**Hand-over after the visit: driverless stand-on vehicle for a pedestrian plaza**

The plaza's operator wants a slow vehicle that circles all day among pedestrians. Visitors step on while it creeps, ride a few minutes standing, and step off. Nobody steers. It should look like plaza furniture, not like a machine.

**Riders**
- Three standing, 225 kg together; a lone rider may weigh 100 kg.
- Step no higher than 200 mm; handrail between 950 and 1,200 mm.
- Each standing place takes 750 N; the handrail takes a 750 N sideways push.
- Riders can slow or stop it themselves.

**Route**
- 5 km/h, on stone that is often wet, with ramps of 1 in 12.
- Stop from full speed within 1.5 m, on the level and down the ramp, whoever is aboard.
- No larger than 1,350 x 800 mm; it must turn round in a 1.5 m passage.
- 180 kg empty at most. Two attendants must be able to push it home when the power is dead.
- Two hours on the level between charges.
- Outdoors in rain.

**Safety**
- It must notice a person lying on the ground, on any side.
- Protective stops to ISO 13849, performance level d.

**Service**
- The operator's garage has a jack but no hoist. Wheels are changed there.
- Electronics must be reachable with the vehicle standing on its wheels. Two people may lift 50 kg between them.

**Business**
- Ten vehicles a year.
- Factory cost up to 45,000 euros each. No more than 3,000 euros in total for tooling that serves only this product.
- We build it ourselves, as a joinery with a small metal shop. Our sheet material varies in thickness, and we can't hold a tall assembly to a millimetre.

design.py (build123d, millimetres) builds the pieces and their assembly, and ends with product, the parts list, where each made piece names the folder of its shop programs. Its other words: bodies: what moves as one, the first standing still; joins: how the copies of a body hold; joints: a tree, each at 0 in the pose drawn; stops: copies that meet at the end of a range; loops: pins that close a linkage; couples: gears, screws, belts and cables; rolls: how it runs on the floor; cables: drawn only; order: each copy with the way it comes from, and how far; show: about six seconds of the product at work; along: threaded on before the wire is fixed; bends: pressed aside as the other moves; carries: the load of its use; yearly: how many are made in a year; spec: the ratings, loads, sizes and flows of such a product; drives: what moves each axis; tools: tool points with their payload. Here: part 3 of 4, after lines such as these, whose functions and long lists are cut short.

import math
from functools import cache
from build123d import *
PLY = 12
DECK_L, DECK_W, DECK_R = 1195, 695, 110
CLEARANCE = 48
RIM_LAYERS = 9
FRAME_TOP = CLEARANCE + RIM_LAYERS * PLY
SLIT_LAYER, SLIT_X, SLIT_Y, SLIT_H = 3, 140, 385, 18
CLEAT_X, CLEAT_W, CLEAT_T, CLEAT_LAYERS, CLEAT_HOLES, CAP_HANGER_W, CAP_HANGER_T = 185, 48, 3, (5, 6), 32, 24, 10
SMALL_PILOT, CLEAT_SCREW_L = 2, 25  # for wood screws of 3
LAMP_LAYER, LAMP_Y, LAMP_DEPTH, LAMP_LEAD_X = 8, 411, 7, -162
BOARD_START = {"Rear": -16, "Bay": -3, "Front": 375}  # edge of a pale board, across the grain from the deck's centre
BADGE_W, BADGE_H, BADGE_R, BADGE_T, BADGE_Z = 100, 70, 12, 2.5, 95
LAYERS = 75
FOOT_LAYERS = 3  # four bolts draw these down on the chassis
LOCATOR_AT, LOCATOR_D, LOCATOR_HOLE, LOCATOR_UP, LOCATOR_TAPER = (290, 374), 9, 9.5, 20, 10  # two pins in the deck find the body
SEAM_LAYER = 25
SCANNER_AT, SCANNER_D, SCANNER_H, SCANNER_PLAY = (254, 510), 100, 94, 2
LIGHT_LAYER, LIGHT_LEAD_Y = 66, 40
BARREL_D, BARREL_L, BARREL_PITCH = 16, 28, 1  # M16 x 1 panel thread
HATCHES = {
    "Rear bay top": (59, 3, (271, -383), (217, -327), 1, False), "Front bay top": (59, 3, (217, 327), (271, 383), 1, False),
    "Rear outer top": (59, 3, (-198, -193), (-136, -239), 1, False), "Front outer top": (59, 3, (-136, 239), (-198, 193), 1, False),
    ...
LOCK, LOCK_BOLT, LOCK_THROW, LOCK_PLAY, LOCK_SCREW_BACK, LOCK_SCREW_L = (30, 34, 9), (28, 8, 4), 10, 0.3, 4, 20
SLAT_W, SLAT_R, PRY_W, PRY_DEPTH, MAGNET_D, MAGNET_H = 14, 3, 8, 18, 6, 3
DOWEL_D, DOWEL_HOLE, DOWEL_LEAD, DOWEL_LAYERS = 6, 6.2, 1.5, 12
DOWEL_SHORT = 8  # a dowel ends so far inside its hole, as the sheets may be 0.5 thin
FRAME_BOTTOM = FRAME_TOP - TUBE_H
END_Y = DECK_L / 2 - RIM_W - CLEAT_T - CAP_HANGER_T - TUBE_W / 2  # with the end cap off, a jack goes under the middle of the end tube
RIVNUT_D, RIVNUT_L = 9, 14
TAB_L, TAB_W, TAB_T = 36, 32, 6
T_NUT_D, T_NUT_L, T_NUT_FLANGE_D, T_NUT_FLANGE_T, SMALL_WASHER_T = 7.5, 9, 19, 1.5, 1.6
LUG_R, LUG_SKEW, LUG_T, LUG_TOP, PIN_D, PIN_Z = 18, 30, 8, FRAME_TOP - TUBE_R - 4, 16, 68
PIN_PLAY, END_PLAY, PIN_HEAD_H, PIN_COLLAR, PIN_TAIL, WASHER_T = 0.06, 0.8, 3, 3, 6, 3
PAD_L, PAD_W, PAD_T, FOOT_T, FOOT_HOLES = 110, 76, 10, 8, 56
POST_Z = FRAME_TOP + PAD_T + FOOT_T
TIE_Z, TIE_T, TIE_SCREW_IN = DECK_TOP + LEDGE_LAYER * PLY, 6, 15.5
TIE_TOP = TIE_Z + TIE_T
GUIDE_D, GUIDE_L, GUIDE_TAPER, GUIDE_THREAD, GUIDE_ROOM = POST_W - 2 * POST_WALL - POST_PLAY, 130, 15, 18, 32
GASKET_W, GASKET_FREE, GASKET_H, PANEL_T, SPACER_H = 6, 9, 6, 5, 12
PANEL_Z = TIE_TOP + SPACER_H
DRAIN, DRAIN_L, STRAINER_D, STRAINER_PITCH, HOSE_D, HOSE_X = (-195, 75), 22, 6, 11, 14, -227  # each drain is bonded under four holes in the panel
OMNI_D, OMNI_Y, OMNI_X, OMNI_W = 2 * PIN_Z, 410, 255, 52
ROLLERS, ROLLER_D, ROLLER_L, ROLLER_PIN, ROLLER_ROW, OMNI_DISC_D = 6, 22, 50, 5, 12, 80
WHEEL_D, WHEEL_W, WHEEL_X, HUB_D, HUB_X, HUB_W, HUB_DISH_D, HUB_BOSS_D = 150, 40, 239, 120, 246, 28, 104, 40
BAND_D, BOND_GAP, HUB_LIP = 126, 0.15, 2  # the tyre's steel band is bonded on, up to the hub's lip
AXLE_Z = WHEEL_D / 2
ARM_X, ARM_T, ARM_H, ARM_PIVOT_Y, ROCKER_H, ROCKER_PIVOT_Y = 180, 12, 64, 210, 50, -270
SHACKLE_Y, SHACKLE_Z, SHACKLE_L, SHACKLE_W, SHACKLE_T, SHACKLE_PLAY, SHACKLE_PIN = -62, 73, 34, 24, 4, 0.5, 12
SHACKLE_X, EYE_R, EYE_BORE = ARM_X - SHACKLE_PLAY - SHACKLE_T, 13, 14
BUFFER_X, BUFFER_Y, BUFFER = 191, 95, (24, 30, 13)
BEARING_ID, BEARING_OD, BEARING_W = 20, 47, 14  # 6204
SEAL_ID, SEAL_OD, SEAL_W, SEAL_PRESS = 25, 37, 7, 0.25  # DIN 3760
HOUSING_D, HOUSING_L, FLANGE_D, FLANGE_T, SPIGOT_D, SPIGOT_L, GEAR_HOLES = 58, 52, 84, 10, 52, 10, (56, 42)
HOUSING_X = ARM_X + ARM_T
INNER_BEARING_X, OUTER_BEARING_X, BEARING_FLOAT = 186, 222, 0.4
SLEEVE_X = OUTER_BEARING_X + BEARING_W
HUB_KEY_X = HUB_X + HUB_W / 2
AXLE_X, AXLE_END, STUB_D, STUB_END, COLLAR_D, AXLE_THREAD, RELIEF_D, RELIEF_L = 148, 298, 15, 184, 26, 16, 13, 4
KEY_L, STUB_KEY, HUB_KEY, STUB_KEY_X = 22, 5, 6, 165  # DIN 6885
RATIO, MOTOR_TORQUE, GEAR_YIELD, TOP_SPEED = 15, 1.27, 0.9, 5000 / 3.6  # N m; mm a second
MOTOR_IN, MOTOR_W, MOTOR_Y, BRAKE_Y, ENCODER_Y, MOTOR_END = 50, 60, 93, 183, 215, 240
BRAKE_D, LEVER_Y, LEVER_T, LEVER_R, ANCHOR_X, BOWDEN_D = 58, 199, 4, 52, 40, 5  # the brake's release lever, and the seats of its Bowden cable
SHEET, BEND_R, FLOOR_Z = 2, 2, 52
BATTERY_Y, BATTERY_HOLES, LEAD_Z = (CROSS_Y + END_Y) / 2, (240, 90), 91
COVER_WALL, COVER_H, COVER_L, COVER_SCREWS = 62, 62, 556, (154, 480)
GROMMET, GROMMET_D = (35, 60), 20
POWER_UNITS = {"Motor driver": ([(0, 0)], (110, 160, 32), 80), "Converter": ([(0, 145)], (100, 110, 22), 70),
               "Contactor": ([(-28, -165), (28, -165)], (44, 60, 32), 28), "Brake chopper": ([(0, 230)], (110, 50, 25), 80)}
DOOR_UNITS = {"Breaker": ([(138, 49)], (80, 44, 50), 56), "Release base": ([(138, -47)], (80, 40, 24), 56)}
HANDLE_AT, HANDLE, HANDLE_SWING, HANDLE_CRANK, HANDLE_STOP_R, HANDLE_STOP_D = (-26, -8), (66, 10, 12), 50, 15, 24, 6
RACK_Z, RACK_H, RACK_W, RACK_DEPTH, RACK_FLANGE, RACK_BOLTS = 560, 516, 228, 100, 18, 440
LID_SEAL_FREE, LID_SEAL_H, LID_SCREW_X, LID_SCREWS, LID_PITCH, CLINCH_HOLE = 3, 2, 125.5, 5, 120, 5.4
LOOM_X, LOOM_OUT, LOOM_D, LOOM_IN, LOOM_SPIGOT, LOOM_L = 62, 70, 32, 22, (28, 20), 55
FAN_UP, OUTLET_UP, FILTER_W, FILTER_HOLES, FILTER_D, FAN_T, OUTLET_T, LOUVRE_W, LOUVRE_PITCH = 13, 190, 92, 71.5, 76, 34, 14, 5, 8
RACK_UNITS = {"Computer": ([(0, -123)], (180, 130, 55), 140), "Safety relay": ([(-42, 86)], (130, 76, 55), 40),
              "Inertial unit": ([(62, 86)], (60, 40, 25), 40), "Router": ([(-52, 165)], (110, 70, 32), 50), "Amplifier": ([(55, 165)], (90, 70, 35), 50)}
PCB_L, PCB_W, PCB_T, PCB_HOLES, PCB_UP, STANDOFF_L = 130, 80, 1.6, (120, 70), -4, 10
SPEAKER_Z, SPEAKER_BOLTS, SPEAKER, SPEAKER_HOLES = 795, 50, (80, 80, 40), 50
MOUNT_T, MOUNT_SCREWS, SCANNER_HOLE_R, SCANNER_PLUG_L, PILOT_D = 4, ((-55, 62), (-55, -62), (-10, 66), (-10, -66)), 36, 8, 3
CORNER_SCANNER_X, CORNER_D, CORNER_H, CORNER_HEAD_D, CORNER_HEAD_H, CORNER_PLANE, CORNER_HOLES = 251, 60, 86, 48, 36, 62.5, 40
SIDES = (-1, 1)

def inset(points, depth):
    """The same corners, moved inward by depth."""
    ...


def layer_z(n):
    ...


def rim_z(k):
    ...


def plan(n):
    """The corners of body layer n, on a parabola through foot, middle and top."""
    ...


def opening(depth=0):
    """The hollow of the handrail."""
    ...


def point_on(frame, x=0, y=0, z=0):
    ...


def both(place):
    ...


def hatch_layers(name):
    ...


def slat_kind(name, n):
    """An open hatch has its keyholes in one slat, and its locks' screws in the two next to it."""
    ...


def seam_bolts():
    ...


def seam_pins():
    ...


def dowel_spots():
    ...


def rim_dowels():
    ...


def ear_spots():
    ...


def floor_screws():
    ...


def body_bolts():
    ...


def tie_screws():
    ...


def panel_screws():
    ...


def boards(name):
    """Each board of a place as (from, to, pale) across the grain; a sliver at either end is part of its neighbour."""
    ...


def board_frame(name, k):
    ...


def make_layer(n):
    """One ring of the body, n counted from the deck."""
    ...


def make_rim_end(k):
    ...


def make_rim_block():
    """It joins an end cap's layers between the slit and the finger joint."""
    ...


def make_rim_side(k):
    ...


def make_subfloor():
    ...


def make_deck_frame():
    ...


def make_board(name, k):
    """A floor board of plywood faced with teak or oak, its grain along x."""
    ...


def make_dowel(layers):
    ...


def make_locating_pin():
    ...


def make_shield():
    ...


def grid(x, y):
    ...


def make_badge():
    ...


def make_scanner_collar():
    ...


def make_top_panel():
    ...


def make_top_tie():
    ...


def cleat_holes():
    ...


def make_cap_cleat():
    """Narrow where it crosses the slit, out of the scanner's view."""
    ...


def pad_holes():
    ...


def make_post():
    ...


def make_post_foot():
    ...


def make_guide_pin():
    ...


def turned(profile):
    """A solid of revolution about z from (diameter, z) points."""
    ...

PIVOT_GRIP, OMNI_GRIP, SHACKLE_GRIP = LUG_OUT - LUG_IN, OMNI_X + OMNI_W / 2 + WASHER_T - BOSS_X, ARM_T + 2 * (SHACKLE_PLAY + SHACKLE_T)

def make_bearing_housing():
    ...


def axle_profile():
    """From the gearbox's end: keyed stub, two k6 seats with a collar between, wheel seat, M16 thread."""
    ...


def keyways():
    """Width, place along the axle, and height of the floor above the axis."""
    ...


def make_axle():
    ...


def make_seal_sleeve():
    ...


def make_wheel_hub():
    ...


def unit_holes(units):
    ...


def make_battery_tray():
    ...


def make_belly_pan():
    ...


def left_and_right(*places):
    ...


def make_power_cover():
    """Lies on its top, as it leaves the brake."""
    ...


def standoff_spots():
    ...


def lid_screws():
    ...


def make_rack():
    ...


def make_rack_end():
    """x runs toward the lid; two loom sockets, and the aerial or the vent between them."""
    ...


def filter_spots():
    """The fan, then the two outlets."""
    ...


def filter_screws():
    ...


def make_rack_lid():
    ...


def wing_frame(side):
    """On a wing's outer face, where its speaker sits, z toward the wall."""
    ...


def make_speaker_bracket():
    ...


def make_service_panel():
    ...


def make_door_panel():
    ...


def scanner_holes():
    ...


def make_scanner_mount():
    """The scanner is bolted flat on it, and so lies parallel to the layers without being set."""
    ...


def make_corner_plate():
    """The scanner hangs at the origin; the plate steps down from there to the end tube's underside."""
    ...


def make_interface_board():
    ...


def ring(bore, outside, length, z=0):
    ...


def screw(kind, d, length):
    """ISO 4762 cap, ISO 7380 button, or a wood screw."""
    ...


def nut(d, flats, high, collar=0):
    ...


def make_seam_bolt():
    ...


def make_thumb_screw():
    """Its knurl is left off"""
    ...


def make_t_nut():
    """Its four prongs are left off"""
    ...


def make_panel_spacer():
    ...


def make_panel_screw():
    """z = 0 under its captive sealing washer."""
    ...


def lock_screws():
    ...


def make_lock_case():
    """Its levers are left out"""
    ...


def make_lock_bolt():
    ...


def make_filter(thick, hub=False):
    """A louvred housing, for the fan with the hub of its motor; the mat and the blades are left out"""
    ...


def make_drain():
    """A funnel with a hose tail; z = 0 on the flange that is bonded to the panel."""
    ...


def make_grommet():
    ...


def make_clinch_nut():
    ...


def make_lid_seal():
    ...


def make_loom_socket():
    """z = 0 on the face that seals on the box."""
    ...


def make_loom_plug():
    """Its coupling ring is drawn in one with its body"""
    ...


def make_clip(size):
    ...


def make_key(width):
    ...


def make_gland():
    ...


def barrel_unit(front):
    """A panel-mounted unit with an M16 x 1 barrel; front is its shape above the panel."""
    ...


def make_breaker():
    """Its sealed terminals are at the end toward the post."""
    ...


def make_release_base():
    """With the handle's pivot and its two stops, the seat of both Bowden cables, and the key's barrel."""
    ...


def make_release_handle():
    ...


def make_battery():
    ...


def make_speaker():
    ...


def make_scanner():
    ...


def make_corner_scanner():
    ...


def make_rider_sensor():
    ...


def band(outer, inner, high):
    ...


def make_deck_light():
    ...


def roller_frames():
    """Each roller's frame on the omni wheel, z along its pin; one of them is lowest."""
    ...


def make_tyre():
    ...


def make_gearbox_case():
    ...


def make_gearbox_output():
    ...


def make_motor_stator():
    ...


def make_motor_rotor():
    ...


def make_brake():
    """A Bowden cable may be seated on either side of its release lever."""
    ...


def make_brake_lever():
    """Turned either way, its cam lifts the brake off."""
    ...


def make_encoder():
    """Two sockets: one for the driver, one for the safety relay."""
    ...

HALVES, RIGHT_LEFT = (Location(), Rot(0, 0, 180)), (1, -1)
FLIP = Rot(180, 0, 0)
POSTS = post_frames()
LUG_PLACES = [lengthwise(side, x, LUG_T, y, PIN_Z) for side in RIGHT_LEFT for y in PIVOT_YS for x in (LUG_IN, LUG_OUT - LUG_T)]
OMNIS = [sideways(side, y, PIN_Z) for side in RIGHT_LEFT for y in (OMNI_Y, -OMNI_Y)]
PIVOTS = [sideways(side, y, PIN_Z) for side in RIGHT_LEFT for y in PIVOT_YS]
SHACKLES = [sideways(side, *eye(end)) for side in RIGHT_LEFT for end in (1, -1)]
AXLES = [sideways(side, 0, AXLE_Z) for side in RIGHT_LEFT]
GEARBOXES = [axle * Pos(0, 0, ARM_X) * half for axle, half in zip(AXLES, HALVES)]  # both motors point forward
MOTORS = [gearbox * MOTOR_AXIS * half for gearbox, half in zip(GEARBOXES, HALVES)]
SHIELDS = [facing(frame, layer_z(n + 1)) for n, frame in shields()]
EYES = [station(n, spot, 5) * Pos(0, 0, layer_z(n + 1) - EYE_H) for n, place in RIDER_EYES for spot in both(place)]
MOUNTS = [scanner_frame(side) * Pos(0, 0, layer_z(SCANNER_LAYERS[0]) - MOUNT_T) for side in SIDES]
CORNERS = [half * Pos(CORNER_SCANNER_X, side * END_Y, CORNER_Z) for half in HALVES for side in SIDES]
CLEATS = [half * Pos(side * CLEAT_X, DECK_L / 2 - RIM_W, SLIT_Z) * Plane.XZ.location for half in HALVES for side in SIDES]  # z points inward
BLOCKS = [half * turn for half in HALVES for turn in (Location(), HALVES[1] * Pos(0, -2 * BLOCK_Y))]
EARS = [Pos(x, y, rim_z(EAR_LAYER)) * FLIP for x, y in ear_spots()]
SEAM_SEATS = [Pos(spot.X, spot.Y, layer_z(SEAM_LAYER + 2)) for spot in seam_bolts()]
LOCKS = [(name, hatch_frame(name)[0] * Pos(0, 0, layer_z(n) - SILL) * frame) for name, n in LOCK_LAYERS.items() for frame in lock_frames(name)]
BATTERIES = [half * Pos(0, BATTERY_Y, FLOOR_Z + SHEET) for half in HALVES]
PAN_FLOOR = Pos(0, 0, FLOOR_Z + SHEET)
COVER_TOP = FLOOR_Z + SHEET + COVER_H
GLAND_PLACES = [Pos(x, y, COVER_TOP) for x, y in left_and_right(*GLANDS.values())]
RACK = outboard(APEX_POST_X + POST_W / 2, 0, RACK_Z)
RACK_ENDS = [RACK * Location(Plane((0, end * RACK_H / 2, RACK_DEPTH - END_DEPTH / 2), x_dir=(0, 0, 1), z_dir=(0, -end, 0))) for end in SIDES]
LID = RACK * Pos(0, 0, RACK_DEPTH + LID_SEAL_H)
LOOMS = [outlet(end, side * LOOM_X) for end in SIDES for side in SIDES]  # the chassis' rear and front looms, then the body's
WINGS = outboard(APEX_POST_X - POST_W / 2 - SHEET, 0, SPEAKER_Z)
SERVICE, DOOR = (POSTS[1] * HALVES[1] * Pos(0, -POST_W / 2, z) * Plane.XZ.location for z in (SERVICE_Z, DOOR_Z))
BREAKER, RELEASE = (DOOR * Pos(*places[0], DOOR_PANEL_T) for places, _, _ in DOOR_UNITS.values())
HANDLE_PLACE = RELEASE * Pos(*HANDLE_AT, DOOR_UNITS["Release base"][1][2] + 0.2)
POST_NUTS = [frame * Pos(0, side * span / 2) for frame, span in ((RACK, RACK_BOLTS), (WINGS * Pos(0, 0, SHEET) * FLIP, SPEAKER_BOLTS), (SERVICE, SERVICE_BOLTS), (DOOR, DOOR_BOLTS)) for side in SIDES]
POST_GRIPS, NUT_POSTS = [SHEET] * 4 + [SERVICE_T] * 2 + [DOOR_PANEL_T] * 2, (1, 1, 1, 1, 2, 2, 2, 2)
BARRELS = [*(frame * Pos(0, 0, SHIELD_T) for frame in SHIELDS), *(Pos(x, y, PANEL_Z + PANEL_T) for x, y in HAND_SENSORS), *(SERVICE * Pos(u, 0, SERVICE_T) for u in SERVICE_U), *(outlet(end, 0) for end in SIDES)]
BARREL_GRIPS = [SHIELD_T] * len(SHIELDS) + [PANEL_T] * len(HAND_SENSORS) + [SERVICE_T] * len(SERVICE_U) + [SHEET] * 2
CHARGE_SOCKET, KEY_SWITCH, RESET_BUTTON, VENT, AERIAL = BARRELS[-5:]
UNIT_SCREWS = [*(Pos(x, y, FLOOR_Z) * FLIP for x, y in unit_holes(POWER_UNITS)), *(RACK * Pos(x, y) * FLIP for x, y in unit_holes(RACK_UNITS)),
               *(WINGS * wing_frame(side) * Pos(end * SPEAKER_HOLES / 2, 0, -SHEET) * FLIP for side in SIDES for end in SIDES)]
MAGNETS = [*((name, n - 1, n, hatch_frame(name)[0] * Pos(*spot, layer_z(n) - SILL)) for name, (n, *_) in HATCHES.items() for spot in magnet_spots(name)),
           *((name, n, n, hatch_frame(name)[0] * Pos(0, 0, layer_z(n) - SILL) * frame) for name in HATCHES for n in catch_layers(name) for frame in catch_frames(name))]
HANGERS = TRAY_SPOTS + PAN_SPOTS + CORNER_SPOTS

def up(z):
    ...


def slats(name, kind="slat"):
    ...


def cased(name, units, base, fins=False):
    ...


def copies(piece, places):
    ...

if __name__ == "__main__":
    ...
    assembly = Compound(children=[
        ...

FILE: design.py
        *copies(make_clip(SHACKLE_PIN), [pin * up(SHACKLE_X + SHACKLE_GRIP + END_PLAY / 2 + 0.1) * Rot(0, 0, 90) for pin in SHACKLES]),  # Shackle clip
        *copies(make_bearing_housing(), [axle * up(HOUSING_X) for axle in AXLES]),  # Bearing housing
        *copies(screw("cap", 6, 35), [axle * Pos(x, y, HOUSING_X + FLANGE_T) for axle in AXLES for x, y in grid(*GEAR_HOLES)]),  # Gearbox screw
        *copies(ring(29.2, BEARING_OD, BEARING_W), [axle * up(x) for axle in AXLES for x in (INNER_BEARING_X, OUTER_BEARING_X)]),  # Bearing outer ring
        *copies(ring(BEARING_ID, 28.6, BEARING_W), [axle * up(x) for axle in AXLES for x in (INNER_BEARING_X, OUTER_BEARING_X)]),  # Bearing inner ring
        *copies(ring(SEAL_ID, SEAL_OD + SEAL_PRESS, SEAL_W), [axle * up(HOUSING_X + HOUSING_L - SEAL_W - 0.5) for axle in AXLES]),  # Shaft seal
        *copies(make_axle(), [axle * up(AXLE_X) for axle in AXLES]),  # Axle
        *copies(make_key(STUB_KEY), [axle * Pos(0, keyways()[0][2], STUB_KEY_X) * Rot(-90, 0, 90) for axle in AXLES]),  # Gearbox key
        *copies(make_key(HUB_KEY), [axle * Pos(0, keyways()[1][2], HUB_KEY_X) * Rot(-90, 0, 90) for axle in AXLES]),  # Hub key
        *copies(make_seal_sleeve(), [axle * up(SLEEVE_X) for axle in AXLES]),  # Seal sleeve
        *copies(make_wheel_hub(), [axle * up(WHEEL_X) * Rot(0, 0, 90) for axle in AXLES]),  # Wheel hub
        *copies(ring(HUB_D, BAND_D, WHEEL_W, -WHEEL_W / 2), [axle * up(WHEEL_X) for axle in AXLES]),  # Tyre band
        *copies(make_tyre(), [axle * up(WHEEL_X) for axle in AXLES]),  # Tyre
        *copies(ring(17, 30, WASHER_T), [axle * up(HUB_X + HUB_W) for axle in AXLES]),  # Axle washer
        *copies(nut(16, 24, 14.8, 19.6), [axle * up(HUB_X + HUB_W + WASHER_T) for axle in AXLES]),  # Axle nut
        *copies(make_gearbox_case(), GEARBOXES),  # Gearbox case
        *copies(make_gearbox_output(), [axle * up(ARM_X) for axle in AXLES]),  # Gearbox output
        *copies(make_motor_stator(), MOTORS),  # Motor stator
        *copies(make_motor_rotor(), MOTORS),  # Motor rotor
        *copies(make_brake(), MOTORS),  # Brake
        *copies(make_brake_lever(), MOTORS),  # Brake lever
        *copies(ring(10, 46, 5, BRAKE_Y + 3), MOTORS),  # Brake disc
        *copies(make_encoder(), MOTORS),  # Encoder
        *copies(ring(10, 36, 2, ENCODER_Y + 10), MOTORS),  # Encoder disc

        *copies(make_battery_tray(), [frame * up(-SHEET) * Rot(0, 0, 90) for frame in BATTERIES]),  # Battery tray
        *copies(make_battery(), BATTERIES),  # Battery
        *copies(screw("button", 6, 12), [frame * Pos(x, y, -SHEET) * FLIP for frame in BATTERIES for x, y in grid(*BATTERY_HOLES)]),  # Battery screw
        up(FLOOR_Z) * Rot(0, 0, 90) * make_belly_pan(),  # Belly pan-1
        *cased("Motor driver", POWER_UNITS, PAN_FLOOR, True),  # Motor driver
        *cased("Converter", POWER_UNITS, PAN_FLOOR, True),  # Converter
        *cased("Contactor", POWER_UNITS, PAN_FLOOR),  # Contactor
        *cased("Brake chopper", POWER_UNITS, PAN_FLOOR),  # Brake chopper
        up(COVER_TOP) * FLIP * make_power_cover(),  # Power cover-1
        *copies(screw("button", 4, 12), [Pos(x, y, FLOOR_Z) * FLIP for x, y in grid(*COVER_SCREWS)]),  # Cover screw
        *copies(nut(4, 7, 3.2, 5), [PAN_FLOOR * Pos(x, y, SHEET) for x, y in grid(*COVER_SCREWS)]),  # Cover nut
        *copies(make_gland(), GLAND_PLACES),  # Gland
        *copies(nut(16, 20, 4), [frame * up(-SHEET) * FLIP for frame in GLAND_PLACES]),  # Gland nut
        *copies(make_grommet(), [Pos(x, y, COVER_TOP) for x, y in left_and_right(GROMMET)]),  # Grommet
        *copies(make_corner_plate(), CORNERS),  # Corner plate
        *copies(make_corner_scanner(), CORNERS),  # Corner scanner
        *copies(screw("button", 3, 8), [frame * Pos(side * CORNER_HOLES / 2, 0, SHEET) for frame in CORNERS for side in SIDES]),  # Corner screw
        *copies(screw("button", 6, 16), [Pos(x, y, FRAME_BOTTOM - SHEET) * FLIP for x, y in HANGERS]),  # Hanger screw

        *copies(make_rim_end(1), [half * up(rim_z(1)) for half in HALVES]),  # Rim end 1
        *copies(make_rim_side(1), [half * up(rim_z(1)) for half in HALVES]),  # Rim side 1
        *copies(make_rim_end(2), [half * up(rim_z(2)) for half in HALVES]),  # Rim end 2
        *copies(make_rim_side(2), [half * up(rim_z(2)) for half in HALVES]),  # Rim side 2
        *copies(make_rim_end(3), [half * up(rim_z(3)) for half in HALVES]),  # Rim end 3
        *copies(make_rim_side(3), [half * up(rim_z(3)) for half in HALVES]),  # Rim side 3
        *copies(make_rim_end(4), [half * up(rim_z(4)) for half in HALVES]),  # Rim end 4
        *copies(make_rim_side(4), [half * up(rim_z(4)) for half in HALVES]),  # Rim side 4
        *copies(make_rim_end(5), [half * up(rim_z(5)) for half in HALVES]),  # Rim end 5
        *copies(make_rim_side(5), [half * up(rim_z(5)) for half in HALVES]),  # Rim side 5
        *copies(make_rim_end(6), [half * up(rim_z(6)) for half in HALVES]),  # Rim end 6
        *copies(make_rim_side(6), [half * up(rim_z(6)) for half in HALVES]),  # Rim side 6
        *copies(make_rim_end(7), [half * up(rim_z(k)) for k in (7, 9) for half in HALVES]),  # Rim end 7
        *copies(make_rim_side(7), [half * up(rim_z(k)) for k in (7, 9) for half in HALVES]),  # Rim side 7
        *copies(make_rim_end(8), [half * up(rim_z(8)) for half in HALVES]),  # Rim end 8
        *copies(make_rim_side(8), [half * up(rim_z(8)) for half in HALVES]),  # Rim side 8
        *copies(make_rim_block(), [place * up(rim_z(SLIT_LAYER)) for place in BLOCKS]),  # Rim block
        *copies(make_dowel(RIM_LAYERS), [Pos(x, y, CLEARANCE + DOWEL_SHORT / 2) for x, y in rim_dowels()]),  # Rim dowel
        *copies(make_cap_cleat(), CLEATS),  # Cap cleat
        *copies(screw("wood", 3, CLEAT_SCREW_L), [frame * Pos(x, y, CLEAT_T) for frame in CLEATS for x, y in cleat_holes()]),  # Cleat screw
        *copies(screw("button", 6, 16), [frame * FLIP for frame in CLEATS]),  # Cap screw
        *copies(ring(6.4, 12, SMALL_WASHER_T), EARS),  # Side washer
        *copies(screw("cap", 6, 45), [frame * up(SMALL_WASHER_T) for frame in EARS]),  # Side screw
        up(FRAME_TOP) * make_subfloor(),  # Subfloor-1
        *copies(make_t_nut(), [Pos(x, y, FRAME_TOP + PLY) for x, y in floor_screws() + ear_spots()]),  # Floor nut
        *copies(screw("button", 6, 16), [Pos(x, y, FRAME_TOP - TAB_T) * FLIP for x, y in floor_screws()]),  # Floor screw
        up(layer_z(0)) * make_deck_frame(),  # Deck frame-1
        *copies(make_locating_pin(), [Pos(x, y, FRAME_TOP) for x, y in both(LOCATOR_AT)] + [Pos(spot) * up(layer_z(SEAM_LAYER - 1)) for spot in seam_pins()]),  # Locating pin
        up(layer_z(0)) * board_frame("Rear", 1) * make_board("Rear", 1),  # Rear board 1-1
        up(layer_z(0)) * board_frame("Rear", 2) * make_board("Rear", 2),  # Rear board 2-1
        up(layer_z(0)) * board_frame("Rear", 3) * make_board("Rear", 3),  # Rear board 3-1
        up(layer_z(0)) * board_frame("Rear", 4) * make_board("Rear", 4),  # Rear board 4-1
        up(layer_z(0)) * board_frame("Rear", 5) * make_board("Rear", 5),  # Rear board 5-1
        up(layer_z(0)) * board_frame("Rear", 6) * make_board("Rear", 6),  # Rear board 6-1
        up(layer_z(0)) * board_frame("Rear", 7) * make_board("Rear", 7),  # Rear board 7-1
        up(layer_z(0)) * board_frame("Rear", 8) * make_board("Rear", 8),  # Rear board 8-1
        up(layer_z(0)) * board_frame("Rear", 9) * make_board("Rear", 9),  # Rear board 9-1
        up(layer_z(0)) * board_frame("Rear", 10) * make_board("Rear", 10),  # Rear board 10-1
        up(layer_z(0)) * board_frame("Bay", 1) * make_board("Bay", 1),  # Bay board 1-1
        up(layer_z(0)) * board_frame("Bay", 2) * make_board("Bay", 2),  # Bay board 2-1
        up(layer_z(0)) * board_frame("Bay", 3) * make_board("Bay", 3),  # Bay board 3-1
        up(layer_z(0)) * board_frame("Bay", 4) * make_board("Bay", 4),  # Bay board 4-1
        up(layer_z(0)) * board_frame("Bay", 5) * make_board("Bay", 5),  # Bay board 5-1
        up(layer_z(0)) * board_frame("Bay", 6) * make_board("Bay", 6),  # Bay board 6-1
        up(layer_z(0)) * board_frame("Bay", 7) * make_board("Bay", 7),  # Bay board 7-1
        up(layer_z(0)) * board_frame("Bay", 8) * make_board("Bay", 8),  # Bay board 8-1
        up(layer_z(0)) * board_frame("Bay", 9) * make_board("Bay", 9),  # Bay board 9-1
        up(layer_z(0)) * board_frame("Front", 1) * make_board("Front", 1),  # Front board 1-1
        up(layer_z(0)) * board_frame("Front", 2) * make_board("Front", 2),  # Front board 2-1
        up(layer_z(0)) * board_frame("Front", 3) * make_board("Front", 3),  # Front board 3-1
        up(layer_z(0)) * board_frame("Front", 4) * make_board("Front", 4),  # Front board 4-1
        up(layer_z(0)) * board_frame("Front", 5) * make_board("Front", 5),  # Front board 5-1
        up(rim_z(LAMP_LAYER) + 1) * make_deck_light(),  # Front light-1
        HALVES[1] * up(rim_z(LAMP_LAYER) + 1) * make_deck_light(),  # Rear light-1
        Pos(0, -DECK_L / 2, BADGE_Z) * Plane.XZ.location * make_badge(),  # Rear badge-1
        HALVES[1] * Pos(0, -DECK_L / 2, BADGE_Z) * Plane.XZ.location * make_badge(),  # Front badge-1

        *copies(make_post_foot(), [frame * up(FRAME_TOP + PAD_T) for frame in POSTS]),  # Post foot
        *copies(make_post(), [frame * up(POST_Z) for frame in POSTS]),  # Post
        *copies(screw("cap", 8, 16), [frame * Pos(x, y, POST_Z) for frame in POSTS for x, y in grid(FOOT_HOLES, FOOT_HOLES)]),  # Foot screw
        RACK * make_rack(),  # Rack-1
        *copies(make_rack_end(), RACK_ENDS),  # Rack end
        *copies(make_clinch_nut(), [RACK * Pos(x, y, RACK_DEPTH - SHEET) * FLIP for x, y in lid_screws()]),  # Lid nut
        LID * up(-(LID_SEAL_H + LID_SEAL_FREE) / 2) * make_lid_seal(),  # Lid seal-1
        LID * make_rack_lid(),  # Rack lid-1
        *copies(make_thumb_screw(), [LID * Pos(x, y, SHEET) for x, y in lid_screws()]),  # Lid screw
        LID * Pos(0, FAN_UP, SHEET) * make_filter(FAN_T, hub=True),  # Fan-1
        *copies(make_filter(OUTLET_T), [LID * Pos(x, y, SHEET) for x, y in filter_spots()[1:]]),  # Outlet filter
        *copies(screw("button", 4, 8), [LID * Pos(x, y) * FLIP for x, y in filter_screws()]),  # Filter screw
        *copies(make_loom_socket(), LOOMS),  # Loom socket
        *copies(nut(LOOM_D, 36, 5), [frame * up(-SHEET) * FLIP for frame in LOOMS]),  # Socket nut
        *copies(make_loom_plug(), LOOMS),  # Loom plug
        VENT * barrel_unit([(20, 0), (20, 6), (16, 8), (0, 8)]),  # Vent-1
        AERIAL * barrel_unit([(24, 0), (24, 6), (18, 10), (14, 60), (0, 62)]),  # Aerial-1
        *cased("Computer", RACK_UNITS, RACK * up(SHEET), True),  # Computer
        *cased("Safety relay", RACK_UNITS, RACK * up(SHEET)),  # Safety relay
        *cased("Inertial unit", RACK_UNITS, RACK * up(SHEET)),  # Inertial unit
        *cased("Router", RACK_UNITS, RACK * up(SHEET)),  # Router
        *cased("Amplifier", RACK_UNITS, RACK * up(SHEET), True),  # Amplifier
        *copies(ring(3, 4.2, STANDOFF_L), [RACK * Pos(x, y) for x, y in standoff_spots()]),  # Standoff
        RACK * Pos(0, PCB_UP, STANDOFF_L) * make_interface_board(),  # Interface board-1
        *copies(screw("button", 3, 8), [RACK * Pos(x, y, STANDOFF_L + PCB_T) for x, y in standoff_spots()]),  # Board screw
        WINGS * make_speaker_bracket(),  # Speaker bracket-1
        *copies(make_speaker(), [WINGS * wing_frame(side) for side in SIDES]),  # Speaker
        *copies(screw("button", 4, 8), UNIT_SCREWS),  # Unit screw
        SERVICE * make_service_panel(),  # Service panel-1
        CHARGE_SOCKET * barrel_unit([(21, 0), (21, 3), (15, 3), (15, 10), (12, 10), (12, 3), (0, 3)]),  # Charge socket-1
        KEY_SWITCH * barrel_unit([(22, 0), (22, 4), (14, 8), (0, 8)]),  # Key switch-1
        RESET_BUTTON * barrel_unit([(20, 0), (20, 4), (14, 4), (14, 6), (0, 6)]),  # Reset button-1
        DOOR * make_door_panel(),  # Door panel-1
        BREAKER * make_breaker(),  # Breaker-1
        RELEASE * make_release_base(),  # Release base-1
        HANDLE_PLACE * make_release_handle(),  # Release handle-1
        *copies(screw("button", 4, 10), [DOOR * Pos(x, y) * FLIP for x, y in unit_holes(DOOR_UNITS)]),  # Door panel screw
        *copies(screw("button", 6, 16), [frame * up(grip) for frame, grip in zip(POST_NUTS, POST_GRIPS)]),  # Post screw

        up(layer_z(1)) * make_layer(1),  # Layer 01-1
        up(layer_z(2)) * make_layer(2),  # Layer 02-1
        up(layer_z(3)) * make_layer(3),  # Layer 03-1
        up(layer_z(4)) * make_layer(4),  # Layer 04-1
        up(layer_z(5)) * make_layer(5),  # Layer 05-1
        up(layer_z(6)) * make_layer(6),  # Layer 06-1
        up(layer_z(7)) * make_layer(7),  # Layer 07-1
        up(layer_z(8)) * make_layer(8),  # Layer 08-1
        up(layer_z(9)) * make_layer(9),  # Layer 09-1
        up(layer_z(10)) * make_layer(10),  # Layer 10-1
        up(layer_z(11)) * make_layer(11),  # Layer 11-1
        up(layer_z(12)) * make_layer(12),  # Layer 12-1
        up(layer_z(13)) * make_layer(13),  # Layer 13-1
        up(layer_z(14)) * make_layer(14),  # Layer 14-1
        up(layer_z(15)) * make_layer(15),  # Layer 15-1
        up(layer_z(16)) * make_layer(16),  # Layer 16-1
        up(layer_z(17)) * make_layer(17),  # Layer 17-1
        up(layer_z(18)) * make_layer(18),  # Layer 18-1
        up(layer_z(19)) * make_layer(19),  # Layer 19-1
        up(layer_z(20)) * make_layer(20),  # Layer 20-1
        up(layer_z(21)) * make_layer(21),  # Layer 21-1
        up(layer_z(22)) * make_layer(22),  # Layer 22-1
        up(layer_z(23)) * make_layer(23),  # Layer 23-1
        up(layer_z(24)) * make_layer(24),  # Layer 24-1
        up(layer_z(25)) * make_layer(25),  # Layer 25-1
        up(layer_z(26)) * make_layer(26),  # Layer 26-1
        up(layer_z(27)) * make_layer(27),  # Layer 27-1
        up(layer_z(28)) * make_layer(28),  # Layer 28-1
        up(layer_z(29)) * make_layer(29),  # Layer 29-1

        up(layer_z(30)) * make_layer(30),  # Layer 30-1
        up(layer_z(31)) * make_layer(31),  # Layer 31-1
        up(layer_z(32)) * make_layer(32),  # Layer 32-1
        up(layer_z(33)) * make_layer(33),  # Layer 33-1
        up(layer_z(34)) * make_layer(34),  # Layer 34-1
        up(layer_z(35)) * make_layer(35),  # Layer 35-1
        up(layer_z(36)) * make_layer(36),  # Layer 36-1
        up(layer_z(37)) * make_layer(37),  # Layer 37-1
        up(layer_z(38)) * make_layer(38),  # Layer 38-1
        up(layer_z(39)) * make_layer(39),  # Layer 39-1
        up(layer_z(40)) * make_layer(40),  # Layer 40-1
        up(layer_z(41)) * make_layer(41),  # Layer 41-1
        up(layer_z(42)) * make_layer(42),  # Layer 42-1
        up(layer_z(43)) * make_layer(43),  # Layer 43-1
        up(layer_z(44)) * make_layer(44),  # Layer 44-1
        up(layer_z(45)) * make_layer(45),  # Layer 45-1
        up(layer_z(46)) * make_layer(46),  # Layer 46-1
        up(layer_z(47)) * make_layer(47),  # Layer 47-1
        up(layer_z(48)) * make_layer(48),  # Layer 48-1
        up(layer_z(49)) * make_layer(49),  # Layer 49-1
        up(layer_z(50)) * make_layer(50),  # Layer 50-1
        up(layer_z(51)) * make_layer(51),  # Layer 51-1
        up(layer_z(52)) * make_layer(52),  # Layer 52-1
        up(layer_z(53)) * make_layer(53),  # Layer 53-1
        up(layer_z(54)) * make_layer(54),  # Layer 54-1
        up(layer_z(55)) * make_layer(55),  # Layer 55-1
        up(layer_z(56)) * make_layer(56),  # Layer 56-1
        up(layer_z(57)) * make_layer(57),  # Layer 57-1
        up(layer_z(58)) * make_layer(58),  # Layer 58-1
        up(layer_z(59)) * make_layer(59),  # Layer 59-1
        up(layer_z(60)) * make_layer(60),  # Layer 60-1
        up(layer_z(61)) * make_layer(61),  # Layer 61-1
        up(layer_z(62)) * make_layer(62),  # Layer 62-1
        up(layer_z(63)) * make_layer(63),  # Layer 63-1
        up(layer_z(64)) * make_layer(64),  # Layer 64-1
        up(layer_z(65)) * make_layer(65),  # Layer 65-1
        up(layer_z(66)) * make_layer(66),  # Layer 66-1
        up(layer_z(67)) * make_layer(67),  # Layer 67-1
        up(layer_z(68)) * make_layer(68),  # Layer 68-1
        up(layer_z(69)) * make_layer(69),  # Layer 69-1
        up(layer_z(70)) * make_layer(70),  # Layer 70-1
        up(layer_z(71)) * make_layer(71),  # Layer 71-1
        up(layer_z(72)) * make_layer(72),  # Layer 72-1
        up(layer_z(73)) * make_layer(73),  # Layer 73-1
        up(layer_z(74)) * make_layer(74),  # Layer 74-1
        up(layer_z(75)) * make_layer(75),  # Layer 75-1
        *copies(make_dowel(DOWEL_LAYERS), [Pos(spot) * up(layer_z(first)) for first, spot in dowel_spots()]),  # Body dowel
        *copies(make_t_nut(), [Pos(x, y, layer_z(FOOT_LAYERS + 1)) for x, y in body_bolts()]),  # Body nut
        *copies(screw("cap", 6, 65), [Pos(x, y, FRAME_TOP - TAB_T) * FLIP for x, y in body_bolts()]),  # Body bolt
        *copies(make_t_nut(), [Pos(spot) * up(layer_z(SEAM_LAYER - 1) - T_NUT_FLANGE_T) * FLIP for spot in seam_bolts()]),  # Seam nut
        *copies(ring(6.4, 12, SMALL_WASHER_T), SEAM_SEATS),  # Seam washer
        *copies(make_seam_bolt(), [seat * up(SMALL_WASHER_T) for seat in SEAM_SEATS]),  # Seam bolt
        *slats("Rear bay top"),  # Rear bay top slat
        *slats("Front bay top"),  # Front bay top slat
        *slats("Rear outer top"),  # Rear outer top slat
        *slats("Front outer top"),  # Front outer top slat
        *slats("Rear bay middle"),  # Rear bay middle slat
        *slats("Front bay middle"),  # Front bay middle slat
        *slats("Rear outer middle"),  # Rear outer middle slat
        *slats("Front outer middle"),  # Front outer middle slat
        *slats("Apex"),  # Apex slat
        *slats("Rear long", "catch slat"),  # Rear long catch slat
        *slats("Rear long", "screw slat"),  # Rear long screw slat
        *slats("Rear long", "lock slat"),  # Rear long lock slat
        *slats("Front long"),  # Front long slat
        *slats("Door"),  # Door slat
        *slats("Door", "catch slat"),  # Door catch slat
        *slats("Door", "screw slat"),  # Door screw slat
        *slats("Door", "lock slat"),  # Door lock slat
        *copies(make_lock_case(), [frame for _, frame in LOCKS]),  # Lock case
        *copies(make_lock_bolt(), [frame for _, frame in LOCKS]),  # Lock bolt
        *copies(screw("wood", 3, LOCK_SCREW_L), [frame * Pos(x, y, LOCK[2]) for _, frame in LOCKS for x, y in lock_screws()]),  # Lock screw
        *copies(turned([(0, 0), (MAGNET_D, 0), (MAGNET_D, MAGNET_H), (0, MAGNET_H)]), [frame * up(z) for z in (-MAGNET_H, 0) for *_, frame in MAGNETS]),  # Magnet
        up(layer_z(LIGHT_LAYER) + 1) * band(inset(plan(LIGHT_LAYER), 2), inset(plan(LIGHT_LAYER), LAMP_DEPTH), PLY - 2),  # Upper light-1
        *copies(make_shield(), SHIELDS[:4] + SHIELDS[6:]),  # Sensor shield
        *copies(make_shield(), SHIELDS[4:6]),  # Button shield
        *copies(barrel_unit([(18, 0), (17, 1.5), (11, 1.5), (8, 2.5), (0, 3)]), BARRELS[:4]),  # Camera
        *copies(barrel_unit([(20, 0), (20, 2), (24, 2), (24, 4), (18, 5), (0, 5.5)]), BARRELS[4:6]),  # Stop button
        *copies(barrel_unit([(20, 0), (19, 2), (0, 2)]), BARRELS[6:8]),  # Sonar
        *copies(barrel_unit([(19, 0), (18, 1.5), (0, 1.5)]), BARRELS[8:11]),  # Hand sensor
        *copies(make_drain(), [Pos(x, y, PANEL_Z) for x, y in both(DRAIN)]),  # Drain
        *copies(nut(BARREL_D, 19, 4), [frame * up(-grip) * FLIP for frame, grip in zip(BARRELS, BARREL_GRIPS)]),  # Barrel nut
        *copies(make_rider_sensor(), EYES),  # Rider sensor
        *copies(make_scanner_mount(), MOUNTS),  # Scanner mount
        *copies(make_scanner(), [frame * up(MOUNT_T) for frame in MOUNTS]),  # Scanner
        *copies(make_scanner_collar(), [Pos(x, y, layer_z(SEAM_LAYER + 1)) for x, y in both(SCANNER_AT)]),  # Scanner collar
        *copies(screw("button", 5, 12), [frame * Pos(x, y) * FLIP for frame in MOUNTS for x, y in scanner_holes()]),  # Scanner screw
        *copies(screw("wood", 4, 25), [frame * Pos(x, y) * FLIP for frame in MOUNTS for x, y in MOUNT_SCREWS]),  # Mount screw
        up(TIE_Z) * make_top_tie(),  # Top tie-1
        *copies(make_guide_pin(), [frame * up(TIE_Z) for frame in POSTS]),  # Guide pin
        *copies(screw("button", 8, 20), [frame * up(TIE_TOP) for frame in POSTS]),  # Guide screw
        *copies(screw("wood", 4, 25), [Pos(x, y, TIE_TOP) for x, y in tie_screws()]),  # Tie screw
        up(PANEL_Z - (GASKET_H + GASKET_FREE) / 2) * band(opening(), opening(GASKET_W), GASKET_FREE),  # Gasket-1
        *copies(make_panel_spacer(), [Pos(x, y, TIE_TOP) for x, y in panel_screws()]),  # Panel spacer
        up(PANEL_Z) * make_top_panel(),  # Top panel-1
        *copies(make_panel_screw(), [Pos(x, y, PANEL_Z + PANEL_T) for x, y in panel_screws()]),  # Panel screw
    ])


# ================================================================ product
def named(piece, *numbers):
    return [f"{piece}-{k}" for k in numbers]


def run(piece, count, first=1):
    return named(piece, *range(first, first + count))


def layer_name(n):
    return f"Layer {n:02}-1" if n else "Deck frame-1"


def rim_names(kind, k):
    return run(f"Rim {kind} 7", 2, 3) if k == 9 else run(f"Rim {kind} {k}", 2)


def board_names(name):
    return [f"{name} board {k + 1}-1" for k in range(len(boards(name)))]


def slat_names(name):
    """From the lowest up."""
    kinds = [slat_kind(name, n) for n in hatch_layers(name)]
    return [f"{name} {kind}-{kinds[:k].count(kind) + 1}" for k, kind in enumerate(kinds)]


def made(names, material, finish, folder=None):
    return {name: {"folder": folder or name.lower().replace(" ", "_"), "material": material, "finish": finish} for name in names}


def bought(name, finish, material, grams, threads=(), **more):
    return {"bought": name, "finish": finish, "material": material, "grams": grams, **({"threads": list(threads)} if threads else {}), **more}


def tapped(d, pitch, spots, start, end, male=False):
    return [{"male": male, "d": d, "pitch": pitch, "from": [x, y, start], "to": [x, y, end]} for x, y in spots]


def cased_unit(name, units, description, finish, grams):
    """A plastic case has brass inserts for its two screws."""
    return {name: bought(description, finish, "PC-ABS V0" if "plastic" in finish else "aluminium 6063-T6", grams, tapped(4, 0.7, [(side * units[name][2] / 2, 0) for side in SIDES], 0, 8))}


def barrel(name, finish, grams):
    return bought(name, finish, "PA6-GF30" if "plastic" in finish else "brass C360", grams, tapped(BARREL_D, BARREL_PITCH, [(0, 0)], 0, -BARREL_L, True))


STEEL, ALLOY, SHEET_ALLOY = "mild steel S235", "aluminium 6061-T6", "aluminium 5052-H32"
VARNISHED, BLACK = "teak", "black paint"
GEARMOTOR = "brushless motor 48 V 400 W 3000 rpm with right-angle planetary gearbox 15:1, spring brake 24 V 7 W 2 N m with cable release, and two-channel safety encoder with two outputs, IP65"
HAND_RELEASE = "brake release handle for two Bowden cables, latching, with key lock and break contact, IP65"
CUPBOARD_LOCK = "surface-mounted cupboard lock 30 x 34 x 9 with dead bolt, throw 10, all keyed alike"
T_NUT = bought("four-prong T-nut M6 x 9", "stainless steel", "stainless steel 304", 5, tapped(6, 1, [(0, 0)], 0, -T_NUT_FLANGE_T - T_NUT_L))
OMNI = "omni wheel 136 mm, two rows of 6 polyurethane rollers, sealed bearings, 150 kg"
TYRE = "band tyre 150 x 40, non-marking rubber on a steel band, bore 120"
CENTRE = [(0, 0)]

PIECES = {
    **made([f"Layer {n:02}" for n in range(1, LAYERS + 1)] + [f"{name} {slat_kind(name, n)}" for name in HATCHES for n in hatch_layers(name)] + ["Subfloor", "Deck frame"], "plywood", VARNISHED),
    **made([f"Rim {kind} {k}" for kind in ("end", "side") for k in range(1, RIM_LAYERS)] + ["Rim block"], "plywood", VARNISHED),
    **{key: value for name in BOARD_START for k, (*_, pale) in enumerate(boards(name)) for key, value in made([f"{name} board {k + 1}"], "plywood", "oak" if pale else "teak").items()},
    **made(["Body dowel", "Rim dowel"], "beech", "beech"),
    **made(["Sensor shield"], "ASA", "#e9e2cf paint", "shield"), **made(["Button shield"], "ASA", "#e8b400 paint", "shield"),
    **made(["Rear badge"], SHEET_ALLOY, "#4f9c98 paint", "badge"), **made(["Front badge"], SHEET_ALLOY, "white paint", "badge"),
    **made(["Top panel"], "acrylic", "white plastic"),
    **made(["Rail", "End tube", "Cross tube", "Lug", "Deck tab", "Cap hanger", "Cap cleat", "Post pad", "Post", "Post foot", "Pivot tube", "Wheel boss"], STEEL, BLACK),
    **made(["Swing arm", "Rear rocker", "Shackle plate"], "structural steel S355", BLACK),
    **made(["Battery tray", "Corner plate"], "steel DC01", BLACK),
    **made(["Belly pan", "Power cover", "Rack", "Rack end", "Rack lid", "Speaker bracket", "Service panel", "Door panel", "Scanner mount", "Scanner collar", "Top tie"], SHEET_ALLOY, "aluminium"),
    **made(["Bearing housing", "Wheel hub", "Guide pin"], ALLOY, "aluminium"),
    **made(["Axle", "Wheel pin"], "alloy steel 42CrMo4", "zinc steel"),
    **made(["Pivot pin", "Shackle pin", "Seal sleeve", "Locating pin"], "stainless steel 303", "stainless steel"),
    **made(["Interface board"], "FR4", "green plastic"),

    # Machine screws go in with medium thread locker.
    **{name: {"bought": standard, "finish": "zinc steel"} for name, standard in {
        "Gearbox screw": "ISO4762 M6x35", "Foot screw": "ISO4762 M8x16", "Body bolt": "ISO4762 M6x65", "Battery screw": "ISO7380 M6x12", "Hanger screw": "ISO7380 M6x16", "Post screw": "ISO7380 M6x16",
        "Floor screw": "ISO7380 M6x16", "Cover screw": "ISO7380 M4x12", "Unit screw": "ISO7380 M4x8", "Board screw": "ISO7380 M3x8", "Scanner screw": "ISO7380 M5x12",
        "Filter screw": "ISO7380 M4x8", "Door panel screw": "ISO7380 M4x10", "Guide screw": "ISO7380 M8x20", "Cap screw": "ISO7380 M6x16", "Side screw": "ISO4762 M6x45",
        "Seam bolt": "ISO4017 M6x40", "Side washer": "ISO7089 M6", "Seam washer": "ISO7089 M6", "Cleat screw": f"WOOD 3x{CLEAT_SCREW_L}", "Lock screw": f"WOOD 3x{LOCK_SCREW_L}",
        "Corner screw": "ISO7380 M3x8", "Mount screw": "WOOD 4x25", "Tie screw": "WOOD 4x25", "Clip": "DIN6799 12", "Shackle clip": "DIN6799 9",
        "Axle nut": "ISO7040 M16", "Cover nut": "ISO10511 M4", "Lid nut": "CLINCH M4", "Axle washer": "ISO7089 M16", "Wheel washer": "ISO7089 M16"}.items()},
    **{name: {"bought": standard} for name, standard in {
        "Bearing outer ring": "BEARING 6204", "Bearing inner ring": "BEARING 6204", "Magnet": "MAGNET 6x3", "Gland": "GLAND M16", "Standoff": "STANDOFF M3x10"}.items()},
    "Rivet nut": bought("flush blind rivet nut M6", "zinc steel", STEEL, 4, tapped(6, 1, CENTRE, 0, RIVNUT_L)),  # its thin head and its bulge are left off
    "Floor nut": T_NUT, "Body nut": T_NUT, "Seam nut": T_NUT,
    "Lid screw": bought("knurled thumb screw DIN 464 M4 x 10", "stainless steel", "stainless steel 303", 8, tapped(4, 0.7, CENTRE, 0, -10, True)),
    "Lock case": bought(CUPBOARD_LOCK, "nickel", "zinc", 36), "Lock bolt": bought(CUPBOARD_LOCK, "brass", "brass C360", 8),
    "Buffer": bought("polyurethane buffer pad 24 x 30 x 13, 90 Shore A", "black rubber", "TPU", 11),
    "Arm spring": bought("cellular polyurethane spring block 14 x 50 x 20, 50 N/mm, self-damping", "#d8c48c plastic", "foam", 7),
    "Cable saddle": bought("self-adhesive cable saddle with latch, for bundles to 18", "black plastic", "PA6", 2),
    "Gland nut": bought("gland locknut M16 x 1.5", "grey plastic", "PA6", 1, tapped(16, 1.5, CENTRE, 0, 4)),
    "Barrel nut": bought("panel nut M16 x 1", "nickel", "brass C360", 4, tapped(BARREL_D, BARREL_PITCH, CENTRE, 0, 4)),
    "Socket nut": bought("panel nut M32 x 1.5", "nickel", "brass C360", 14, tapped(LOOM_D, 1.5, CENTRE, 0, 5)),
    "Loom socket": bought("keyed multipole panel socket M32 with O-ring, 61 power and screened data contacts, IP67", "nickel", ALLOY, 70,
                          tapped(LOOM_D, 1.5, CENTRE, 0, -LOOM_IN, True) + tapped(LOOM_SPIGOT[0], 1.5, CENTRE, 4, LOOM_SPIGOT[1], True)),
    "Loom plug": bought("keyed multipole plug with coupling ring M28 and potted boot, 61 contacts, IP67", "black plastic", "PA6-GF30", 60, tapped(LOOM_SPIGOT[0], 1.5, CENTRE, 7, LOOM_SPIGOT[1])),
    "Panel spacer": bought("hexagon spacer M4 x 12, male and female", "nickel", "brass C360", 4, tapped(4, 0.7, CENTRE, 0, -TIE_T, True) + tapped(4, 0.7, CENTRE, SPACER_H, SPACER_H - 8)),
    "Panel screw": bought("button head screw M4 x 12 with captive sealing washer", "stainless steel", "stainless steel 304", 2, tapped(4, 0.7, CENTRE, 0, -11, True)),
    "Drain": bought("flanged drain with a tail for a 14 mm hose", "white plastic", "PVC", 5),
    "Vent": barrel("pressure vent M16 x 1 with membrane and O-ring, IP67", "black plastic", 8),
    "Bush": bought("flanged plain bush 16 x 18 x 17", "bronze", "sintered bronze", 9), "Eye bush": bought("plain bush 12 x 14 x 12", "bronze", "sintered bronze", 3),
    "Shaft seal": bought("radial shaft seal 25 x 37 x 7", "black rubber", "rubber NBR", 7),
    "Gearbox key": bought("parallel key DIN 6885 5 x 5 x 22", "steel", "steel C45", 4), "Hub key": bought("parallel key DIN 6885 6 x 6 x 22", "steel", "steel C45", 6),
    "Grommet": bought("cable grommet 20 x 16", "black rubber", "rubber EPDM", 2),
    "Gasket": bought("EPDM sponge sealing strip 6 x 9, self-adhesive", "black rubber", "foam", 30), "Lid seal": bought("EPDM sponge sealing strip 15 x 3, self-adhesive", "black rubber", "foam", 12),
    "Tyre": bought(TYRE, "black rubber", "rubber NR", 250), "Tyre band": bought(TYRE, "steel", STEEL, 360),
    "Omni hub": bought(OMNI, "aluminium", ALLOY, 850), "Omni roller": bought(OMNI, "light grey plastic", "TPU", 28),
    "Gearbox case": bought(GEARMOTOR, "aluminium", ALLOY, 2100, tapped(6, 1, grid(*GEAR_HOLES), 0, -15)), "Gearbox output": bought(GEARMOTOR, "steel", "alloy steel 42CrMo4", 240),
    "Motor stator": bought(GEARMOTOR, BLACK, ALLOY, 1100), "Motor rotor": bought(GEARMOTOR, "steel", "steel C45", 550),
    "Brake": bought(GEARMOTOR, "zinc steel", STEEL, 420), "Brake disc": bought(GEARMOTOR, "steel", STEEL, 50), "Brake lever": bought(GEARMOTOR, "zinc steel", STEEL, 20),
    "Encoder": bought(GEARMOTOR, "black plastic", "PA6-GF30", 60), "Encoder disc": bought(GEARMOTOR, "steel", "stainless steel 304", 10),
    **cased_unit("Release base", DOOR_UNITS, HAND_RELEASE, "black paint", 170), "Release handle": bought(HAND_RELEASE, "#c0281e paint", ALLOY, 25),
    "Battery": bought("LiFePO4 battery pack 25.6 V 24 Ah, 40 A, with fuse, protection board and thermistor, IP65", "#27467c plastic", "ABS V0", 6500, tapped(6, 1, grid(*BATTERY_HOLES), 0, 12)),
    **cased_unit("Motor driver", POWER_UNITS, "two-channel brushless motor driver 80 V, 2 x 20 A, with separate logic supply 24 V 5 W, inrush limiter, quick-stop input (SS1), safe torque off, CAN, IP65", "black paint", 650),
    **cased_unit("Converter", POWER_UNITS, "DC-DC converter 48 V to 24 V 240 W with current limit 10 A and remote on, IP67", "aluminium", 450),
    **cased_unit("Contactor", POWER_UNITS, "sealed DC contactor 80 V 50 A with mirror contact, coil 24 V", "black plastic", 140),
    **cased_unit("Brake chopper", POWER_UNITS, "brake chopper, on at 60 V, with resistor of 5 ohm and thermal cut-out, IP65", "aluminium", 280),
    **cased_unit("Breaker", DOOR_UNITS, "DC distribution block 80 V with a 32 A circuit breaker and blade fuses of 10, 7.5 and 1 A, IP65", "light grey plastic", 240),
    **cased_unit("Computer", RACK_UNITS, "fanless computer 24 V 45 W", "dark grey paint", 1600),
    **cased_unit("Safety relay", RACK_UNITS, "configurable safety controller 24 V 5 W, PL d, with 24 inputs, two encoder inputs, speed and ramp monitor, four monitored outputs of 2 A and twelve of 0.5 A", "yellow plastic", 420),
    **cased_unit("Inertial unit", RACK_UNITS, "gyroscope and accelerometer unit 5 V", "#c0281e paint", 70),
    **cased_unit("Router", RACK_UNITS, "mobile router with eight-port Ethernet switch 24 V 8 W", "aluminium", 340),
    **cased_unit("Amplifier", RACK_UNITS, "audio amplifier 24 V 2 x 15 W", "black paint", 250),
    "Fan": bought("filter fan 24 V 2 W, 80 mm, 25 m3/h through its mats, IP54", "light grey plastic", "PC-ABS V0", 130, tapped(4, 0.7, grid(FILTER_HOLES, FILTER_HOLES), 0, 8)),
    "Outlet filter": bought("louvred outlet filter, 80 mm, IP54", "light grey plastic", "PC-ABS V0", 45, tapped(4, 0.7, grid(FILTER_HOLES, FILTER_HOLES), 0, 8)),
    "Aerial": barrel("mobile aerial, M16 barrel with O-ring, IP67", "black plastic", 30),
    "Speaker": bought("weatherproof boxed speaker 8 ohm 15 W", "black plastic", "ABS", 320, tapped(4, 0.7, [(side * SPEAKER_HOLES / 2, 0) for side in SIDES], 0, 8)),
    "Scanner": bought("outdoor safety laser scanner 24 V 10 W, PL d, with two safe outputs, three pairs of field-set inputs and Ethernet, IP67", "black plastic", ALLOY, 830, tapped(5, 0.8, scanner_holes(), 0, 11)),
    "Corner scanner": bought("compact safety laser scanner 24 V 4 W, with two safe outputs, three pairs of field-set inputs and Ethernet, IP67", "black plastic", ALLOY, 250,
                             tapped(3, 0.5, [(side * CORNER_HOLES / 2, 0) for side in SIDES], 0, -8.5)),
    "Camera": barrel("wide-angle camera 5 V 1 W, M16 barrel, IP67", "black plastic", 25), "Sonar": barrel("ultrasonic sensor 24 V, M16 barrel, IP67", "light grey plastic", 20),
    "Stop button": barrel("emergency stop button, two break contacts, 16 mm, IP65", "#d81e28 plastic", 18), "Hand sensor": barrel("infrared proximity sensor 24 V, M16 barrel with O-ring, IP67", "black plastic", 15),
    "Charge socket": barrel("charge socket 60 V 10 A with shrouded contacts and interlock, M16", "nickel", 25), "Key switch": barrel("key switch 60 V 1 A, 16 mm", "chrome", 30),
    "Reset button": barrel("push button 24 V, 16 mm, IP65", "#27467c plastic", 12),
    "Rider sensor": bought("time-of-flight sensor 5 V, potted", "black plastic", "PC", 6),
    "Upper light": bought("LED strip 24 V 20 W, potted in polyurethane 10 x 5", "#77719c plastic", "TPU", 200),
    "Front light": bought("LED strip 24 V 8 W, white, potted in polyurethane 10 x 6", "#d9d6e4 plastic", "TPU", 80),
    "Rear light": bought("LED strip 24 V 8 W, red, potted in polyurethane 10 x 6", "#b9b4c8 plastic", "TPU", 80)}
PIECES["Axle"]["threads"] = tapped(AXLE_THREAD, 2, CENTRE, axle_profile()[-4][1], AXLE_END - AXLE_X, True)
PIECES["Post pad"]["threads"] = tapped(8, 1.25, pad_holes(), PAD_T, 0)
PIECES["Cap hanger"]["threads"] = tapped(6, 1, CENTRE, CAP_HANGER_T, 0)
PIECES["Guide pin"]["threads"] = tapped(8, 1.25, CENTRE, 0, -GUIDE_THREAD)

HANDS = ("right", "left")  # bay side, apex side
END_WHEELS = ("right front", "right rear", "left front", "left rear")
SERVICE_HATCHES = {"Rear long": "service hatch", "Door": "door"}  # once unlocked, each is pulled off by its key and taken out of the bay
PER_WHEEL = 2 * ROLLERS
ALL_SHIELDS = [*run("Sensor shield", 4), *run("Button shield", 2), *run("Sensor shield", 2, 5)]
ALL_BARRELS = [*run("Camera", 4), *run("Stop button", 2), *run("Sonar", 2), *run("Hand sensor", 3), "Charge socket-1", "Key switch-1", "Reset button-1", "Vent-1", "Aerial-1"]


def xyz(vector):
    return [round(v, 3) for v in vector]


def way(frame, sign=1):
    return xyz(frame.z_axis.direction * sign)


def put(names, direction, travel):
    return {"put": [names] if isinstance(names, str) else list(names), "from": list(direction), "travel": travel}


def first(*names):
    return {"put": list(names)}


def group(name, *steps):
    return {"group": name, "steps": list(steps)}


ABOVE, BELOW = (0, 0, 1), (0, 0, -1)
BODIES, JOINTS, LOOPS, STOPS, COUPLES, DRIVES, JOINS, BENDS = {"frame": ["Rail-1"]}, [], [], [], [], [], [], []

# ---- running gear
ARM_TOP, BUFFER_FACE, BUFFER_EDGE = AXLE_Z + ARM_H / 2 - PIN_Z, FRAME_BOTTOM - BUFFER[2] - PIN_Z, BUFFER_Y + BUFFER[1] / 2
SWING = round(math.degrees(math.acos(ARM_TOP / math.hypot(BUFFER_FACE, BUFFER_EDGE)) - math.atan2(BUFFER_EDGE, BUFFER_FACE)), 1)
WHEEL_TORQUE = round(MOTOR_TORQUE * RATIO * GEAR_YIELD)
LEVER_RATIO = round(math.degrees(2 * HANDLE_CRANK * math.sin(math.radians(HANDLE_SWING / 2)) / LEVER_R) / HANDLE_SWING, 2)
BEAMS, BEAM_BODIES = ("Swing arm-1", "Rear rocker-1", "Swing arm-2", "Rear rocker-2"), ("right arm", "right rocker", "left arm", "left rocker")


def hinge(name, on, moves, at, axis=(1, 0, 0), **more):
    return {"name": name, "type": "hinge", "on": on, "moves": moves, "at": xyz(at), "axis": list(axis), **more}


for j, (beam, body) in enumerate(zip(BEAMS, BEAM_BODIES), 1):
    bushes = run("Bush", 2, 2 * j - 1)
    BODIES[body] = [beam, *bushes, *(f"{piece}-{j}" for piece in ("Pivot tube", "Wheel boss", "Eye bush", "Wheel pin", "Wheel washer", "Clip"))]
    JOINS += [[f"Pivot tube-{j}", beam, "weld"], [f"Wheel boss-{j}", beam, "weld"],  # MAG fillet welds
              [f"Eye bush-{j}", beam, "press"], *([bush, f"Pivot tube-{j}", "press"] for bush in bushes)]
BODIES["release handle"] = ["Release handle-1"]
JOINTS.append(hinge("brake release", "frame", "release handle", HANDLE_PLACE.position, way(HANDLE_PLACE), range=[0, HANDLE_SWING], holds_by=["Release handle-1", "Release base-1"]))
STOPS += [{"joint": "brake release", "at": angle, "between": ["Release handle-1", "Release base-1"]} for angle in (0, HANDLE_SWING)]
for k, (hand, side) in enumerate(zip(HANDS, RIGHT_LEFT), 1):
    own = lambda *pieces: [f"{piece}-{k}" for piece in pieces]
    pair = lambda piece: run(piece, 2, 2 * k - 1)
    arm, rocker, shackle, wheel, rotor, lever = (f"{hand} {body}" for body in ("arm", "rocker", "shackle", "wheel", "rotor", "brake lever"))
    pivots, eyes = ([point_on(frame, z=ARM_X + ARM_T / 2) for frame in frames[2 * k - 2:2 * k]] for frames in (PIVOTS, SHACKLES))
    BODIES[arm] += [*own("Bearing housing", "Shaft seal", "Gearbox case", "Motor stator", "Brake", "Encoder"), *pair("Bearing outer ring"), *run("Gearbox screw", 4, 4 * k - 3)]
    BODIES[shackle] = [*pair("Shackle plate"), *pair("Shackle pin"), *pair("Shackle clip")]
    BODIES[wheel] = [*own("Axle", "Gearbox key", "Hub key", "Seal sleeve", "Wheel hub", "Tyre band", "Tyre", "Axle washer", "Axle nut", "Gearbox output"), *pair("Bearing inner ring")]
    BODIES[rotor], BODIES[lever] = own("Motor rotor", "Brake disc", "Encoder disc"), own("Brake lever")
    JOINTS += [hinge(f"{hand} suspension", "frame", arm, pivots[0], range=[-SWING, SWING], holds_by="load"), hinge(rocker, "frame", rocker, pivots[1]), hinge(shackle, arm, shackle, eyes[0]),
               hinge(wheel, arm, wheel, point_on(AXLES[k - 1], z=WHEEL_X)), hinge(rotor, arm, rotor, point_on(MOTORS[k - 1], z=MOTOR_Y), (0, 1, 0)),
               hinge(lever, arm, lever, point_on(MOTORS[k - 1], z=LEVER_Y), (0, -side, 0), range=[0, round(LEVER_RATIO * HANDLE_SWING, 1)])]
    LOOPS.append({"between": [shackle, rocker], "at": xyz(eyes[1]), "axis": [1, 0, 0]})
    STOPS += [{"joint": f"{hand} suspension", "at": end * SWING, "between": [f"Swing arm-{k}", buffer]} for end, buffer in zip(SIDES, pair("Buffer"))]
    COUPLES += [{"follows": rotor, "drive": wheel, "ratio": side * RATIO, "between": own("Motor rotor", "Gearbox output"), "unit": True},
                {"follows": lever, "drive": "brake release", "ratio": LEVER_RATIO, "cable": True}]
    DRIVES.append({"joint": wheel, "by": own("Motor stator", "Motor rotor"), "rated": WHEEL_TORQUE, "peak": 2 * WHEEL_TORQUE, "speed": round(math.degrees(TOP_SPEED / AXLE_Z)), "brake": True})
    JOINS += [*([inner, f"Axle-{k}", "press"] for inner in pair("Bearing inner ring")), [*own("Shaft seal", "Bearing housing"), "press"],
              [*own("Tyre band", "Wheel hub"), "glue"],  # anaerobic retaining compound
              *([pad, f"Rail-{k}", "glue"] for pad in pair("Buffer") + pair("Arm spring"))]
    BENDS += [[spring, f"Swing arm-{k}"] for spring in pair("Arm spring")]
for k, name in enumerate(END_WHEELS):
    BODIES[f"{name} wheel"] = [f"Omni hub-{k + 1}"]
    JOINTS.append(hinge(f"{name} wheel", BEAM_BODIES[k], f"{name} wheel", point_on(OMNIS[k], z=OMNI_X)))
    for j, frame in enumerate(roller_frames(), 1):
        roller, place = f"{name} roller {j}", OMNIS[k] * up(OMNI_X) * frame
        BODIES[roller] = [f"Omni roller-{k * PER_WHEEL + j}"]
        JOINTS.append(hinge(roller, f"{name} wheel", roller, place.position, way(place)))


def tube_at(y):
    return f"{'End' if abs(y) == END_Y else 'Cross'} tube-{1 + (y > 0)}"


# ---- chassis and posts: MAG fillet welds
JOINS += [[tube, rail, "weld"] for rail in run("Rail", 2) for tube in run("End tube", 2) + run("Cross tube", 3)]
JOINS += [[f"Lug-{k + 1}", f"Rail-{k // 4 + 1}", "weld"] for k in range(len(LUG_PLACES))]
JOINS += [[pad, tube, "weld"] for pad, tube in zip(run("Post pad", 3), ("Rail-2", "Cross tube-1", "Cross tube-2"))] + [["Post pad-1", "Cross tube-3", "weld"]]
JOINS += [[f"Deck tab-{k}", f"Rail-{1 + (x < 0)}", "weld"] for k, (x, _) in enumerate(floor_screws() + body_bolts(), 1)]
